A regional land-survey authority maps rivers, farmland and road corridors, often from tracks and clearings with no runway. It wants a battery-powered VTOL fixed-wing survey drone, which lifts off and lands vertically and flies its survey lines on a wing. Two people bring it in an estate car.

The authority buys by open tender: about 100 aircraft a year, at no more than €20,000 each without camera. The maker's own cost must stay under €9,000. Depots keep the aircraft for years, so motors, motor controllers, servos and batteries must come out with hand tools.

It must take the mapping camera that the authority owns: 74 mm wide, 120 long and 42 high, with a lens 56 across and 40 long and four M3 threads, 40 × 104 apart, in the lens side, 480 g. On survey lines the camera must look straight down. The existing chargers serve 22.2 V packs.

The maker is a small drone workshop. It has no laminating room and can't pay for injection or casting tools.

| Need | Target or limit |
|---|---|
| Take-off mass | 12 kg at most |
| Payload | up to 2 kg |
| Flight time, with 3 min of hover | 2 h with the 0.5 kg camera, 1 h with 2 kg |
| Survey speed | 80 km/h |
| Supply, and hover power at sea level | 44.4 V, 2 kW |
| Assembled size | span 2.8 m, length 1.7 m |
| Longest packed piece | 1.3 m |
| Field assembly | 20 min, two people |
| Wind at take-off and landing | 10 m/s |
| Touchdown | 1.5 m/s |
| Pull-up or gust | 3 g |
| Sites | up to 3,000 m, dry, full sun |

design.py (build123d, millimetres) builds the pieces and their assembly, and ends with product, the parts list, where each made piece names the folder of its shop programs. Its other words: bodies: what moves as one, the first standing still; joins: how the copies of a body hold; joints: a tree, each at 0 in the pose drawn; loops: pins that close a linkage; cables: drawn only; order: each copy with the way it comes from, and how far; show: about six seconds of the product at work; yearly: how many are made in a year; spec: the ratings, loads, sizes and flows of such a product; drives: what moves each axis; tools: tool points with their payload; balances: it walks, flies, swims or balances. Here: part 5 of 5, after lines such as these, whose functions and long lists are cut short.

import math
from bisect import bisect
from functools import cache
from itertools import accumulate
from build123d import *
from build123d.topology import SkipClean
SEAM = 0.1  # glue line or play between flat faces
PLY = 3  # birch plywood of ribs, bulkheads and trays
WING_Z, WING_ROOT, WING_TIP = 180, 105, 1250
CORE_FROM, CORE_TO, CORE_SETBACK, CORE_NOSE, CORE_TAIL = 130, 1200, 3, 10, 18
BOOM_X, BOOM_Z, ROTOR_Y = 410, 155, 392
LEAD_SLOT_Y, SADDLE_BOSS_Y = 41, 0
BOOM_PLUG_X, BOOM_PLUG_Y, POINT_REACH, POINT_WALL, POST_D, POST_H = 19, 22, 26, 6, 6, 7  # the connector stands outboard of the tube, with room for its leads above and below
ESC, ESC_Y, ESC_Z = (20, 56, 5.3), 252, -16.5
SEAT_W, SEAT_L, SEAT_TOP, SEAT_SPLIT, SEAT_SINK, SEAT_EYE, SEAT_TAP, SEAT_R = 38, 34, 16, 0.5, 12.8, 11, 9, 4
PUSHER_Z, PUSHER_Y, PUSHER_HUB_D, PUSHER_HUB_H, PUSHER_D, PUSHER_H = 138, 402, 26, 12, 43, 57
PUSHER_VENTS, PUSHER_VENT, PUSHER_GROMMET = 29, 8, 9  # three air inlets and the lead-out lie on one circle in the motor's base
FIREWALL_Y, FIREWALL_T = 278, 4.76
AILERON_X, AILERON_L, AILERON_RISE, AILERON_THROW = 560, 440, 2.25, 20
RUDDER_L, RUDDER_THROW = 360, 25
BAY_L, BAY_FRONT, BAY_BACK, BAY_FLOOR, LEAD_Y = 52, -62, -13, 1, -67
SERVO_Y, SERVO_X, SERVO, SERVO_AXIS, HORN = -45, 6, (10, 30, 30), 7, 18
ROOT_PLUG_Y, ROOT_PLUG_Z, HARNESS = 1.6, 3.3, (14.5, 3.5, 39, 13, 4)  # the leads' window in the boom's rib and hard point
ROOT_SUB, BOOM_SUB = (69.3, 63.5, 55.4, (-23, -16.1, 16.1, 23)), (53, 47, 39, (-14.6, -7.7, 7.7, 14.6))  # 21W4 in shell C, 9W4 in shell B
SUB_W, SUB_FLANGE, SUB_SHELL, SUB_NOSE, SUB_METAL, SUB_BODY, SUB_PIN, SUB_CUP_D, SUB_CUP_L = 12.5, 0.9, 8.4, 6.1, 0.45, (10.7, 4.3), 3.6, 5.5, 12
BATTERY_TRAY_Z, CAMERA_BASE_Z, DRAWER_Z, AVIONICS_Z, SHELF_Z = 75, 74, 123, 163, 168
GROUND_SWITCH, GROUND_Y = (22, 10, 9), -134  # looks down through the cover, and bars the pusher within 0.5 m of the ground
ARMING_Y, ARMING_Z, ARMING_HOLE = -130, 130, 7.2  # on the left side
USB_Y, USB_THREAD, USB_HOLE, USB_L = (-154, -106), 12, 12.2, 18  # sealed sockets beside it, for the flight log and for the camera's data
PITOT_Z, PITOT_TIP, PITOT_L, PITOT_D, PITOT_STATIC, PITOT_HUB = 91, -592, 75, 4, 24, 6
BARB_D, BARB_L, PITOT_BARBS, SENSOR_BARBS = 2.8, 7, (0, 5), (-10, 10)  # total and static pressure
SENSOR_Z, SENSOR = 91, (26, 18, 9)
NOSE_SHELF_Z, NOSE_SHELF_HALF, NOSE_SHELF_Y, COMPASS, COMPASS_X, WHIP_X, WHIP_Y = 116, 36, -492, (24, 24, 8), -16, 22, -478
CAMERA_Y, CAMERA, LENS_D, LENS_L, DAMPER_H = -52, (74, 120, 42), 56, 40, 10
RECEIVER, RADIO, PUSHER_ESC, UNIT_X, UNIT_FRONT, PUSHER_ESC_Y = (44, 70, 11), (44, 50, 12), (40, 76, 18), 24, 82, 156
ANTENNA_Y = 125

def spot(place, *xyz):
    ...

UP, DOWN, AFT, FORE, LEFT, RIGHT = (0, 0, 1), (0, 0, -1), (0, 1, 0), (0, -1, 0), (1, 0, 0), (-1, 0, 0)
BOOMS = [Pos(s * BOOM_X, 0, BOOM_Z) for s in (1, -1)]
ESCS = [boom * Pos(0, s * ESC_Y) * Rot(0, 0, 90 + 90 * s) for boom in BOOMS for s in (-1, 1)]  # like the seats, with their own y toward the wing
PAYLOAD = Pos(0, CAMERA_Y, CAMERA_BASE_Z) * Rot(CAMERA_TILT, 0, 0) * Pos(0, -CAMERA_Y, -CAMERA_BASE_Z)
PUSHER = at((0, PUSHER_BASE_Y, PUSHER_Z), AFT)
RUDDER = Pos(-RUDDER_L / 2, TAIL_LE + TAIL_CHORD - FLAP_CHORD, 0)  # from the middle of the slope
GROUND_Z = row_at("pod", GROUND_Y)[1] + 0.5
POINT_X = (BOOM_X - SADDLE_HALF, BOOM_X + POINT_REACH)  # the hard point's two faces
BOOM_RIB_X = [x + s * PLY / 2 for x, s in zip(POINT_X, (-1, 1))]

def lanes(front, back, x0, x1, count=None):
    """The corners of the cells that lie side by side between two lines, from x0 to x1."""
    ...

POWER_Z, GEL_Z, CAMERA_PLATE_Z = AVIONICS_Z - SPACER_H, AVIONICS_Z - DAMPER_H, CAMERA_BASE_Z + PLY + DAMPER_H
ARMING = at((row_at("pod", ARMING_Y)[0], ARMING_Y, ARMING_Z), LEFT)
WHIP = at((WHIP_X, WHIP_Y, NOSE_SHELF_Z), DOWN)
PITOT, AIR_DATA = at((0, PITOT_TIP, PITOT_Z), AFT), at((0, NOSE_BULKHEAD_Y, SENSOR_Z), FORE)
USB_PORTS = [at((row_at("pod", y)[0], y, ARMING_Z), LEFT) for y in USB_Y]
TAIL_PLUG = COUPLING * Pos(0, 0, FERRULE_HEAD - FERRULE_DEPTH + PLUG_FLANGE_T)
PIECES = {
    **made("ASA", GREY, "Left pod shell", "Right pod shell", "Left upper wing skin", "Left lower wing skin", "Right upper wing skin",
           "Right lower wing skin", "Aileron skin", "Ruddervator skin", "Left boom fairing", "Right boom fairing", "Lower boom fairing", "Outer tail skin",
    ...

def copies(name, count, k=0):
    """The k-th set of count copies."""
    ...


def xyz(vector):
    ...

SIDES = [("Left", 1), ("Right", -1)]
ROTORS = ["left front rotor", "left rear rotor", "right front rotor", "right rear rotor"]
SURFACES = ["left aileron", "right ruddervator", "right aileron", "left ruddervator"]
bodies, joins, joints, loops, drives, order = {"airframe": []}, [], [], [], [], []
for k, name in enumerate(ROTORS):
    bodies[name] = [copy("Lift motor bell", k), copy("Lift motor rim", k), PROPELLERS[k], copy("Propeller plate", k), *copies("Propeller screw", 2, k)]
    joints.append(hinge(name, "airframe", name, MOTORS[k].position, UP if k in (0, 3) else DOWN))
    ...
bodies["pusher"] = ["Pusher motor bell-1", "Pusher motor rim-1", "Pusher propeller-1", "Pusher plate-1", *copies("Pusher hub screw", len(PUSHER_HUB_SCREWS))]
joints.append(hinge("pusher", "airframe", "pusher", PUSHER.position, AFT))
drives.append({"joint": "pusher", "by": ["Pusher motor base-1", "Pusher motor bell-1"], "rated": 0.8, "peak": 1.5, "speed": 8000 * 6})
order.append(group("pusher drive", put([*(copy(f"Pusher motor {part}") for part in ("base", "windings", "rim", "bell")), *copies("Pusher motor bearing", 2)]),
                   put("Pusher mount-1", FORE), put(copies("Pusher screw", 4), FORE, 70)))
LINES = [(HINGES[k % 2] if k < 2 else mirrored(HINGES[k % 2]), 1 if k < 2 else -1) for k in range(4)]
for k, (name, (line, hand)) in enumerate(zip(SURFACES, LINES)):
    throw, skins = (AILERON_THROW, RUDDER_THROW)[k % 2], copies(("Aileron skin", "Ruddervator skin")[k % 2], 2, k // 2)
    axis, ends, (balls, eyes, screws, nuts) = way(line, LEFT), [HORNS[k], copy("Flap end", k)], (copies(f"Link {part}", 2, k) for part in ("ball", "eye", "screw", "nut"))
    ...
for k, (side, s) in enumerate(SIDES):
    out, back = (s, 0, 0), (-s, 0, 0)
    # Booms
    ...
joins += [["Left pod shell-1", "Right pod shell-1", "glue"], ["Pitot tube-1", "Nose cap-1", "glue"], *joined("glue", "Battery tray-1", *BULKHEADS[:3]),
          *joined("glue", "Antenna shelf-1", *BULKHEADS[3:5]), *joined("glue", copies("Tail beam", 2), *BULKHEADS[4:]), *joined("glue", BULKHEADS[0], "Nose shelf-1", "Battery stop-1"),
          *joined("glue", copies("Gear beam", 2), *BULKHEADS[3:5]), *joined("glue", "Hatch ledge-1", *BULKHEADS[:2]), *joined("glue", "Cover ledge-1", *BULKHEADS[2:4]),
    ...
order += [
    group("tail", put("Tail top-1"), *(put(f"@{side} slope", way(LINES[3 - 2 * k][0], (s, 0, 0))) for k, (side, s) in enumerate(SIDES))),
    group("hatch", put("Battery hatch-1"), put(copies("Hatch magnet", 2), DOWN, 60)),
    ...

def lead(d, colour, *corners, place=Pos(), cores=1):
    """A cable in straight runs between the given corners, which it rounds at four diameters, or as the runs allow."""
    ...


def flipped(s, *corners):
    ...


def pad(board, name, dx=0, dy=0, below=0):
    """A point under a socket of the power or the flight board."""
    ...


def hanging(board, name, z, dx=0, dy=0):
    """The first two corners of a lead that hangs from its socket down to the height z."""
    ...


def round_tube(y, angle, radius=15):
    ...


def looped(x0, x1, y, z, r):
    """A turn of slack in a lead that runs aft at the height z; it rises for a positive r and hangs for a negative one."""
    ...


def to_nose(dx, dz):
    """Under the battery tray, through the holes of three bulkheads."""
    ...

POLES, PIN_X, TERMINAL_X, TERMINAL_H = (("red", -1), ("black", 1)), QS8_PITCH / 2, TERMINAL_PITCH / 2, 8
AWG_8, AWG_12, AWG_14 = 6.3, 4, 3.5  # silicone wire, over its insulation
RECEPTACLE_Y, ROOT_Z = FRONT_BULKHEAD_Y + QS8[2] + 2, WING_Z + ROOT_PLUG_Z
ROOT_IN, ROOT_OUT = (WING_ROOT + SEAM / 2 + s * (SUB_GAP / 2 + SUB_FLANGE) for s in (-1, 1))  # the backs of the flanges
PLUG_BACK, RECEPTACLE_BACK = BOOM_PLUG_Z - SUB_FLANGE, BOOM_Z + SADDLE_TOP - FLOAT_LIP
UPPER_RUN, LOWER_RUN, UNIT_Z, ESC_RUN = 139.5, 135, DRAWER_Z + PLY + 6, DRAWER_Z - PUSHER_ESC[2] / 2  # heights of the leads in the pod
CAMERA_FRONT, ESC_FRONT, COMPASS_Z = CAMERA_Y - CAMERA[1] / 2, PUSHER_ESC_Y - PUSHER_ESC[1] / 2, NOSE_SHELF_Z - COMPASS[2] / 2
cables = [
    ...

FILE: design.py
    lead(3, "grey", *hanging("power", "flight", UPPER_RUN), (-39, -80, UPPER_RUN), *hanging("flight", "power", UPPER_RUN)[::-1], cores=6),
    lead(2.4, "black", *hanging("power", "camera", LOWER_RUN), (26, -80, LOWER_RUN), (26, CAMERA_FRONT - 18, LOWER_RUN), *(spot(PAYLOAD, 26, CAMERA_FRONT - out, 120) for out in (14, 0)), cores=2),
    lead(2, "grey", *hanging("flight", "camera", 102), spot(PAYLOAD, 31, CAMERA_FRONT, 108), cores=3),
    lead(2.8, "grey", *hanging("flight", "receiver", UPPER_RUN), (0, -80, UPPER_RUN), (-18, -62, UPPER_RUN), (-18, 44, UPPER_RUN), (-18, 66, UNIT_Z), (-18, UNIT_FRONT, UNIT_Z), cores=6),
    lead(2.4, "grey", *hanging("flight", "radio", UPPER_RUN), (18, 44, UPPER_RUN), (18, 66, UNIT_Z), (18, UNIT_FRONT, UNIT_Z), cores=4),
    lead(2, "grey", *hanging("flight", "pusher", LOWER_RUN), (-44, -106, LOWER_RUN), (-44, 34, LOWER_RUN), (-32, 46, ESC_RUN), (-14, 80, ESC_RUN), (-14, ESC_FRONT, ESC_RUN), cores=3),
    lead(2, "grey", *hanging("flight", "arming", LOWER_RUN), (-2, -138, LOWER_RUN), (50, -142, LOWER_RUN), (68, ARMING_Y, ARMING_Z), spot(ARMING, 0, 0, -14), cores=3),
    lead(2.4, "black", *hanging("flight", "usb", ARMING_Z), (55, USB_Y[0], ARMING_Z), spot(USB_PORTS[0], 0, 0, -USB_L), cores=4),
    lead(3.5, "black", *(spot(PAYLOAD, CAMERA[0] / 2 + out, CAMERA_Y + 20, 108) for out in (0, 17)), (54, USB_Y[1], ARMING_Z), spot(USB_PORTS[1], 0, 0, -USB_L), cores=9),
    lead(2, "grey", *hanging("flight", "ground", 110), (-40, -140, 92), (0, GROUND_Y, 76), (0, GROUND_Y, GROUND_Z + GROUND_SWITCH[2]), cores=3),
    lead(2, "grey", *hanging("flight", "airspeed", 110), (19, -166, 90), *to_nose(-3, -2), (9, -420, 61), (6, -413, 74), (6, -413, SENSOR_Z - SENSOR[1] / 2), cores=4),
    lead(2, "grey", *hanging("flight", "compass", 120), (22, -166, 100), *to_nose(0, 3), (12, -430, 66), (-20, -430, 75), (-20, -436, COMPASS_Z), (-20, WHIP_Y + COMPASS[1] / 2, COMPASS_Z), cores=4),
    *(lead(4.5, "white", spot(PITOT, x0, 0, PITOT_L + PITOT_HUB), *looped(x0, x1, -465, PITOT_Z, -14.5), spot(AIR_DATA, x1, 0, SENSOR[2])) for x0, x1 in zip(PITOT_BARBS, SENSOR_BARBS)),
    lead(2.5, "black", (-32, UNIT_FRONT, UNIT_Z), (-32, 66, UNIT_Z), (-22, 66, 152), (-4, 100, 152), (-4, ANTENNA_Y, 152), (-4, ANTENNA_Y, SHELF_Z + PLY), cores=2),
    lead(2.5, "black", (34, UNIT_FRONT, UNIT_Z), (34, 68, UNIT_Z), (45, 44, 129), (45, -132, 129), (25, -166, 100), *to_nose(3, -1.5), (15, -422, 61.5), (WHIP_X, -440, 80),
         (WHIP_X, -440, 136), (WHIP_X, WHIP_Y, 136), spot(WHIP, 0, 0, -9), cores=2),
    *(lead(AWG_12, colour, *hanging("power", "pusher", ESC_RUN, pole * TERMINAL_X), (pole * TERMINAL_X, ESC_FRONT, ESC_RUN)) for colour, pole in POLES),
    lead(8, "black", (-8, ESC_FRONT + PUSHER_ESC[1], ESC_RUN - 1), *looped(-8, 6, 238, ESC_RUN - 1, 27.5), (5, FIREWALL_Y - 8, PUSHER_Z - 13),
         *(spot(PUSHER, 0, PUSHER_VENTS / 2, z) for z in (-30, -4.5)), cores=6),
]

for k, (side, s) in enumerate(SIDES):
    wing, tail = LINES[2 * k], LINES[3 - 2 * k]
    ducts = [[(a[0], (a[1] + b[1]) / 2, WING_Z + HARNESS[1] + 1) for a, b in ((lane[0], lane[3]), (lane[1], lane[2]))]
             for lane in lanes("behind spar", "before rear", CORE_FROM + 20, BOOM_RIB_X[0] - PLY, 3)]

    def through_wing(start, y, duct, aside):
        """From the back of the wing's plug along one of the core's three ducts into the hard point."""
        (x0, y0, z), (x1, y1, _) = ducts[duct]
        return [(ROOT_OUT + start, y, ROOT_Z), (CORE_FROM - 3, y, ROOT_Z), (x0, y0 + aside, z), (x1, y1 + aside, z), (POINT_X[0] + POINT_WALL + 2, y1 + aside, z)]
    plug_x, signal_z = BOOM_X + BOOM_PLUG_X, RECEPTACLE_BACK + SUB_BODY[1]
    for i, (root, boom) in enumerate(zip(ROOT_SUB[3], BOOM_SUB[3])):  # plus and minus of the front controller, then of the rear one
        (colour, pole), aft, y, cup = POLES[i % 2], 1 if i > 1 else -1, ROOT_PLUG_Y + root, BOOM_PLUG_Y + boom
        lug, rise = pad("power", side.lower(), 0, pole * TERMINAL_X + 2 * aft, TERMINAL_H), 73 if i == 1 else 78
        x, z, reach = (8.8, -13, 30) if i in (0, 3) else (5.2, -14.7, 29)
        cables += [lead(AWG_14, colour, lug, *flipped(s, (rise, *lug[1:]), (rise, y, ROOT_Z), (ROOT_IN - SUB_CUP_L, y, ROOT_Z))),
                   lead(AWG_14, colour, *flipped(s, *through_wing(SUB_CUP_L, y, 1 + aft, 2 * pole), (plug_x, cup, RECEPTACLE_BACK + SUB_CUP_L + 14.5), (plug_x, cup, RECEPTACLE_BACK + SUB_CUP_L))),
                   lead(AWG_14, colour, *flipped(s, (BOOM_PLUG_X, cup, PLUG_BACK - SUB_CUP_L), (BOOM_PLUG_X, cup, -18.5), (x, BOOM_PLUG_Y + aft * reach, -18.5),
                                                 (x, BOOM_PLUG_Y + aft * 90, z), (x, aft * (ESC_Y - ESC[1] / 2), z)), place=BOOMS[k])]
    cables += [lead(1.6, "white", *flipped(s, (BOOM_PLUG_X, y, PLUG_BACK - SUB_BODY[1]), (BOOM_PLUG_X, y, -17.5), (-7, y + 3 * aft, -17.5), (-7, BOOM_PLUG_Y + aft * 90, -14),
                                           (-7, aft * (ESC_Y - ESC[1] / 2), -14)), place=BOOMS[k]) for aft in (-1, 1) for y in [BOOM_PLUG_Y + 2.5 * aft]]
    cables += [lead(3, "grey", *hanging("flight", side.lower(), UPPER_RUN), *flipped(s, (78, -114, UPPER_RUN), (84, -90, 162), (84, -24, 162), (84, -2, ROOT_Z), (ROOT_IN - SUB_BODY[1], -2, ROOT_Z)), cores=5),
               lead(3, "red", *hanging("power", f"{side.lower()} servos", UPPER_RUN - 2), *flipped(s, (84, 3, UPPER_RUN - 2), (84, 5, ROOT_Z), (ROOT_IN - SUB_BODY[1], 5, ROOT_Z)), cores=4),
               lead(3, "grey", *flipped(s, *through_wing(SUB_BODY[1], 5, 1, 2), (plug_x, BOOM_PLUG_Y + 2, signal_z + 12), (plug_x, BOOM_PLUG_Y + 2, signal_z)), cores=5),
               lead(2.4, "grey", *flipped(s, *through_wing(SUB_BODY[1], -2, 1, -2), (plug_x - 8, 19, WING_Z + HARNESS[1])),
                    *(spot(wing[0], *p) for p in flipped(wing[1], (-25, LEAD_Y, -3), (30, LEAD_Y, -3), (30, SERVO_Y - SERVO_AXIS, -3))), cores=3),
               lead(2.4, "grey", *flipped(s, (BOOM_PLUG_X, BOOM_PLUG_Y, PLUG_BACK - SUB_BODY[1]), (BOOM_PLUG_X, BOOM_PLUG_Y, -14.5), (0, BOOM_PLUG_Y + 2, -14.5), (0, LEAD_SLOT_Y - 3, -14.5),
                                          (0, LEAD_SLOT_Y + 9, 0)), spot(TAIL_PLUG, 0, 0, -14), place=BOOMS[k], cores=3),
               lead(2.4, "grey", spot(BOOMS[k] * TAIL_PLUG, 0, 0, 12 + SEAM), spot(BOOMS[k], 0, RUDDER.position.Y + LEAD_Y + 2, 0),
                    *(spot(tail[0], *p) for p in flipped(tail[1], (30, LEAD_Y + 2, 0), (30, SERVO_Y - SERVO_AXIS, 0))), cores=3)]
for controller in ESCS:
    lead_out = ESC_Y - ROTOR_Y + SEAT_L / 2 + 6
    for colour, start, end in (("red", -55, 90), ("yellow", -70, 76), ("black", 250, 104)):  # the phases wind up round the tube to the motor
        turn = [round_tube(-44 - 15 * i, start + (end - start) * i / 4, 15 - i / 4) for i in range(5)]
        cables.append(lead(AWG_14, colour, round_tube(-ESC[1] / 2, start), *turn, round_tube(lead_out, end, 14), place=controller))

product = {
    "name": "Twin-boom VTOL survey aircraft", "yearly": 100, "balances": True,
    "pieces": PIECES, "bodies": bodies, "joins": joins, "joints": joints, "loops": loops, "drives": drives, "cables": cables, "order": order,
    # Within the 12 kg, packs are traded for payload: the 22 Ah packs that are drawn leave about 1 kg for it, and 16 Ah packs of 1.4 kg leave the rated 2 kg
    "tools": [{"on": "Camera plate-1", "at": xyz(spot(PAYLOAD, 0, CAMERA_Y, CAMERA_PLATE_Z)), "payload_kg": 2}],
    "show": [{"move": {f"{name} servo": (AILERON_THROW, RUDDER_THROW, -AILERON_THROW, RUDDER_THROW)[k] for k, name in enumerate(SURFACES)}, "seconds": 0.8},
             {"move": {f"{name} servo": (-AILERON_THROW, -RUDDER_THROW, AILERON_THROW, -RUDDER_THROW)[k] for k, name in enumerate(SURFACES)}, "seconds": 1},
             {"move": {**{f"{name} servo": 0 for name in SURFACES}, **{name: 1080 for name in ROTORS}}, "seconds": 1.5},
             {"move": {**{name: 2520 for name in ROTORS}, "pusher": 1080}, "seconds": 1.5, "steady": True},
             {"move": {"pusher": 2520, "left aileron servo": 10, "right aileron servo": -10}, "seconds": 1.2, "steady": True}],
    "spec": {"grams": 12000, "size": [2500, 1480, None], "volts": 44.4, "watts": 2000,
             "loads": [*({"on": seat, "newtons": 55, "way": list(UP)} for seat in copies("Motor seat", 2)), {"on": "Pusher mount-1", "newtons": 70, "way": list(FORE)},
                       {"on": "Camera plate-1", "newtons": 20, "way": list(DOWN)}, {"on": "Battery tray-1", "newtons": 120, "way": list(DOWN)}]},
}
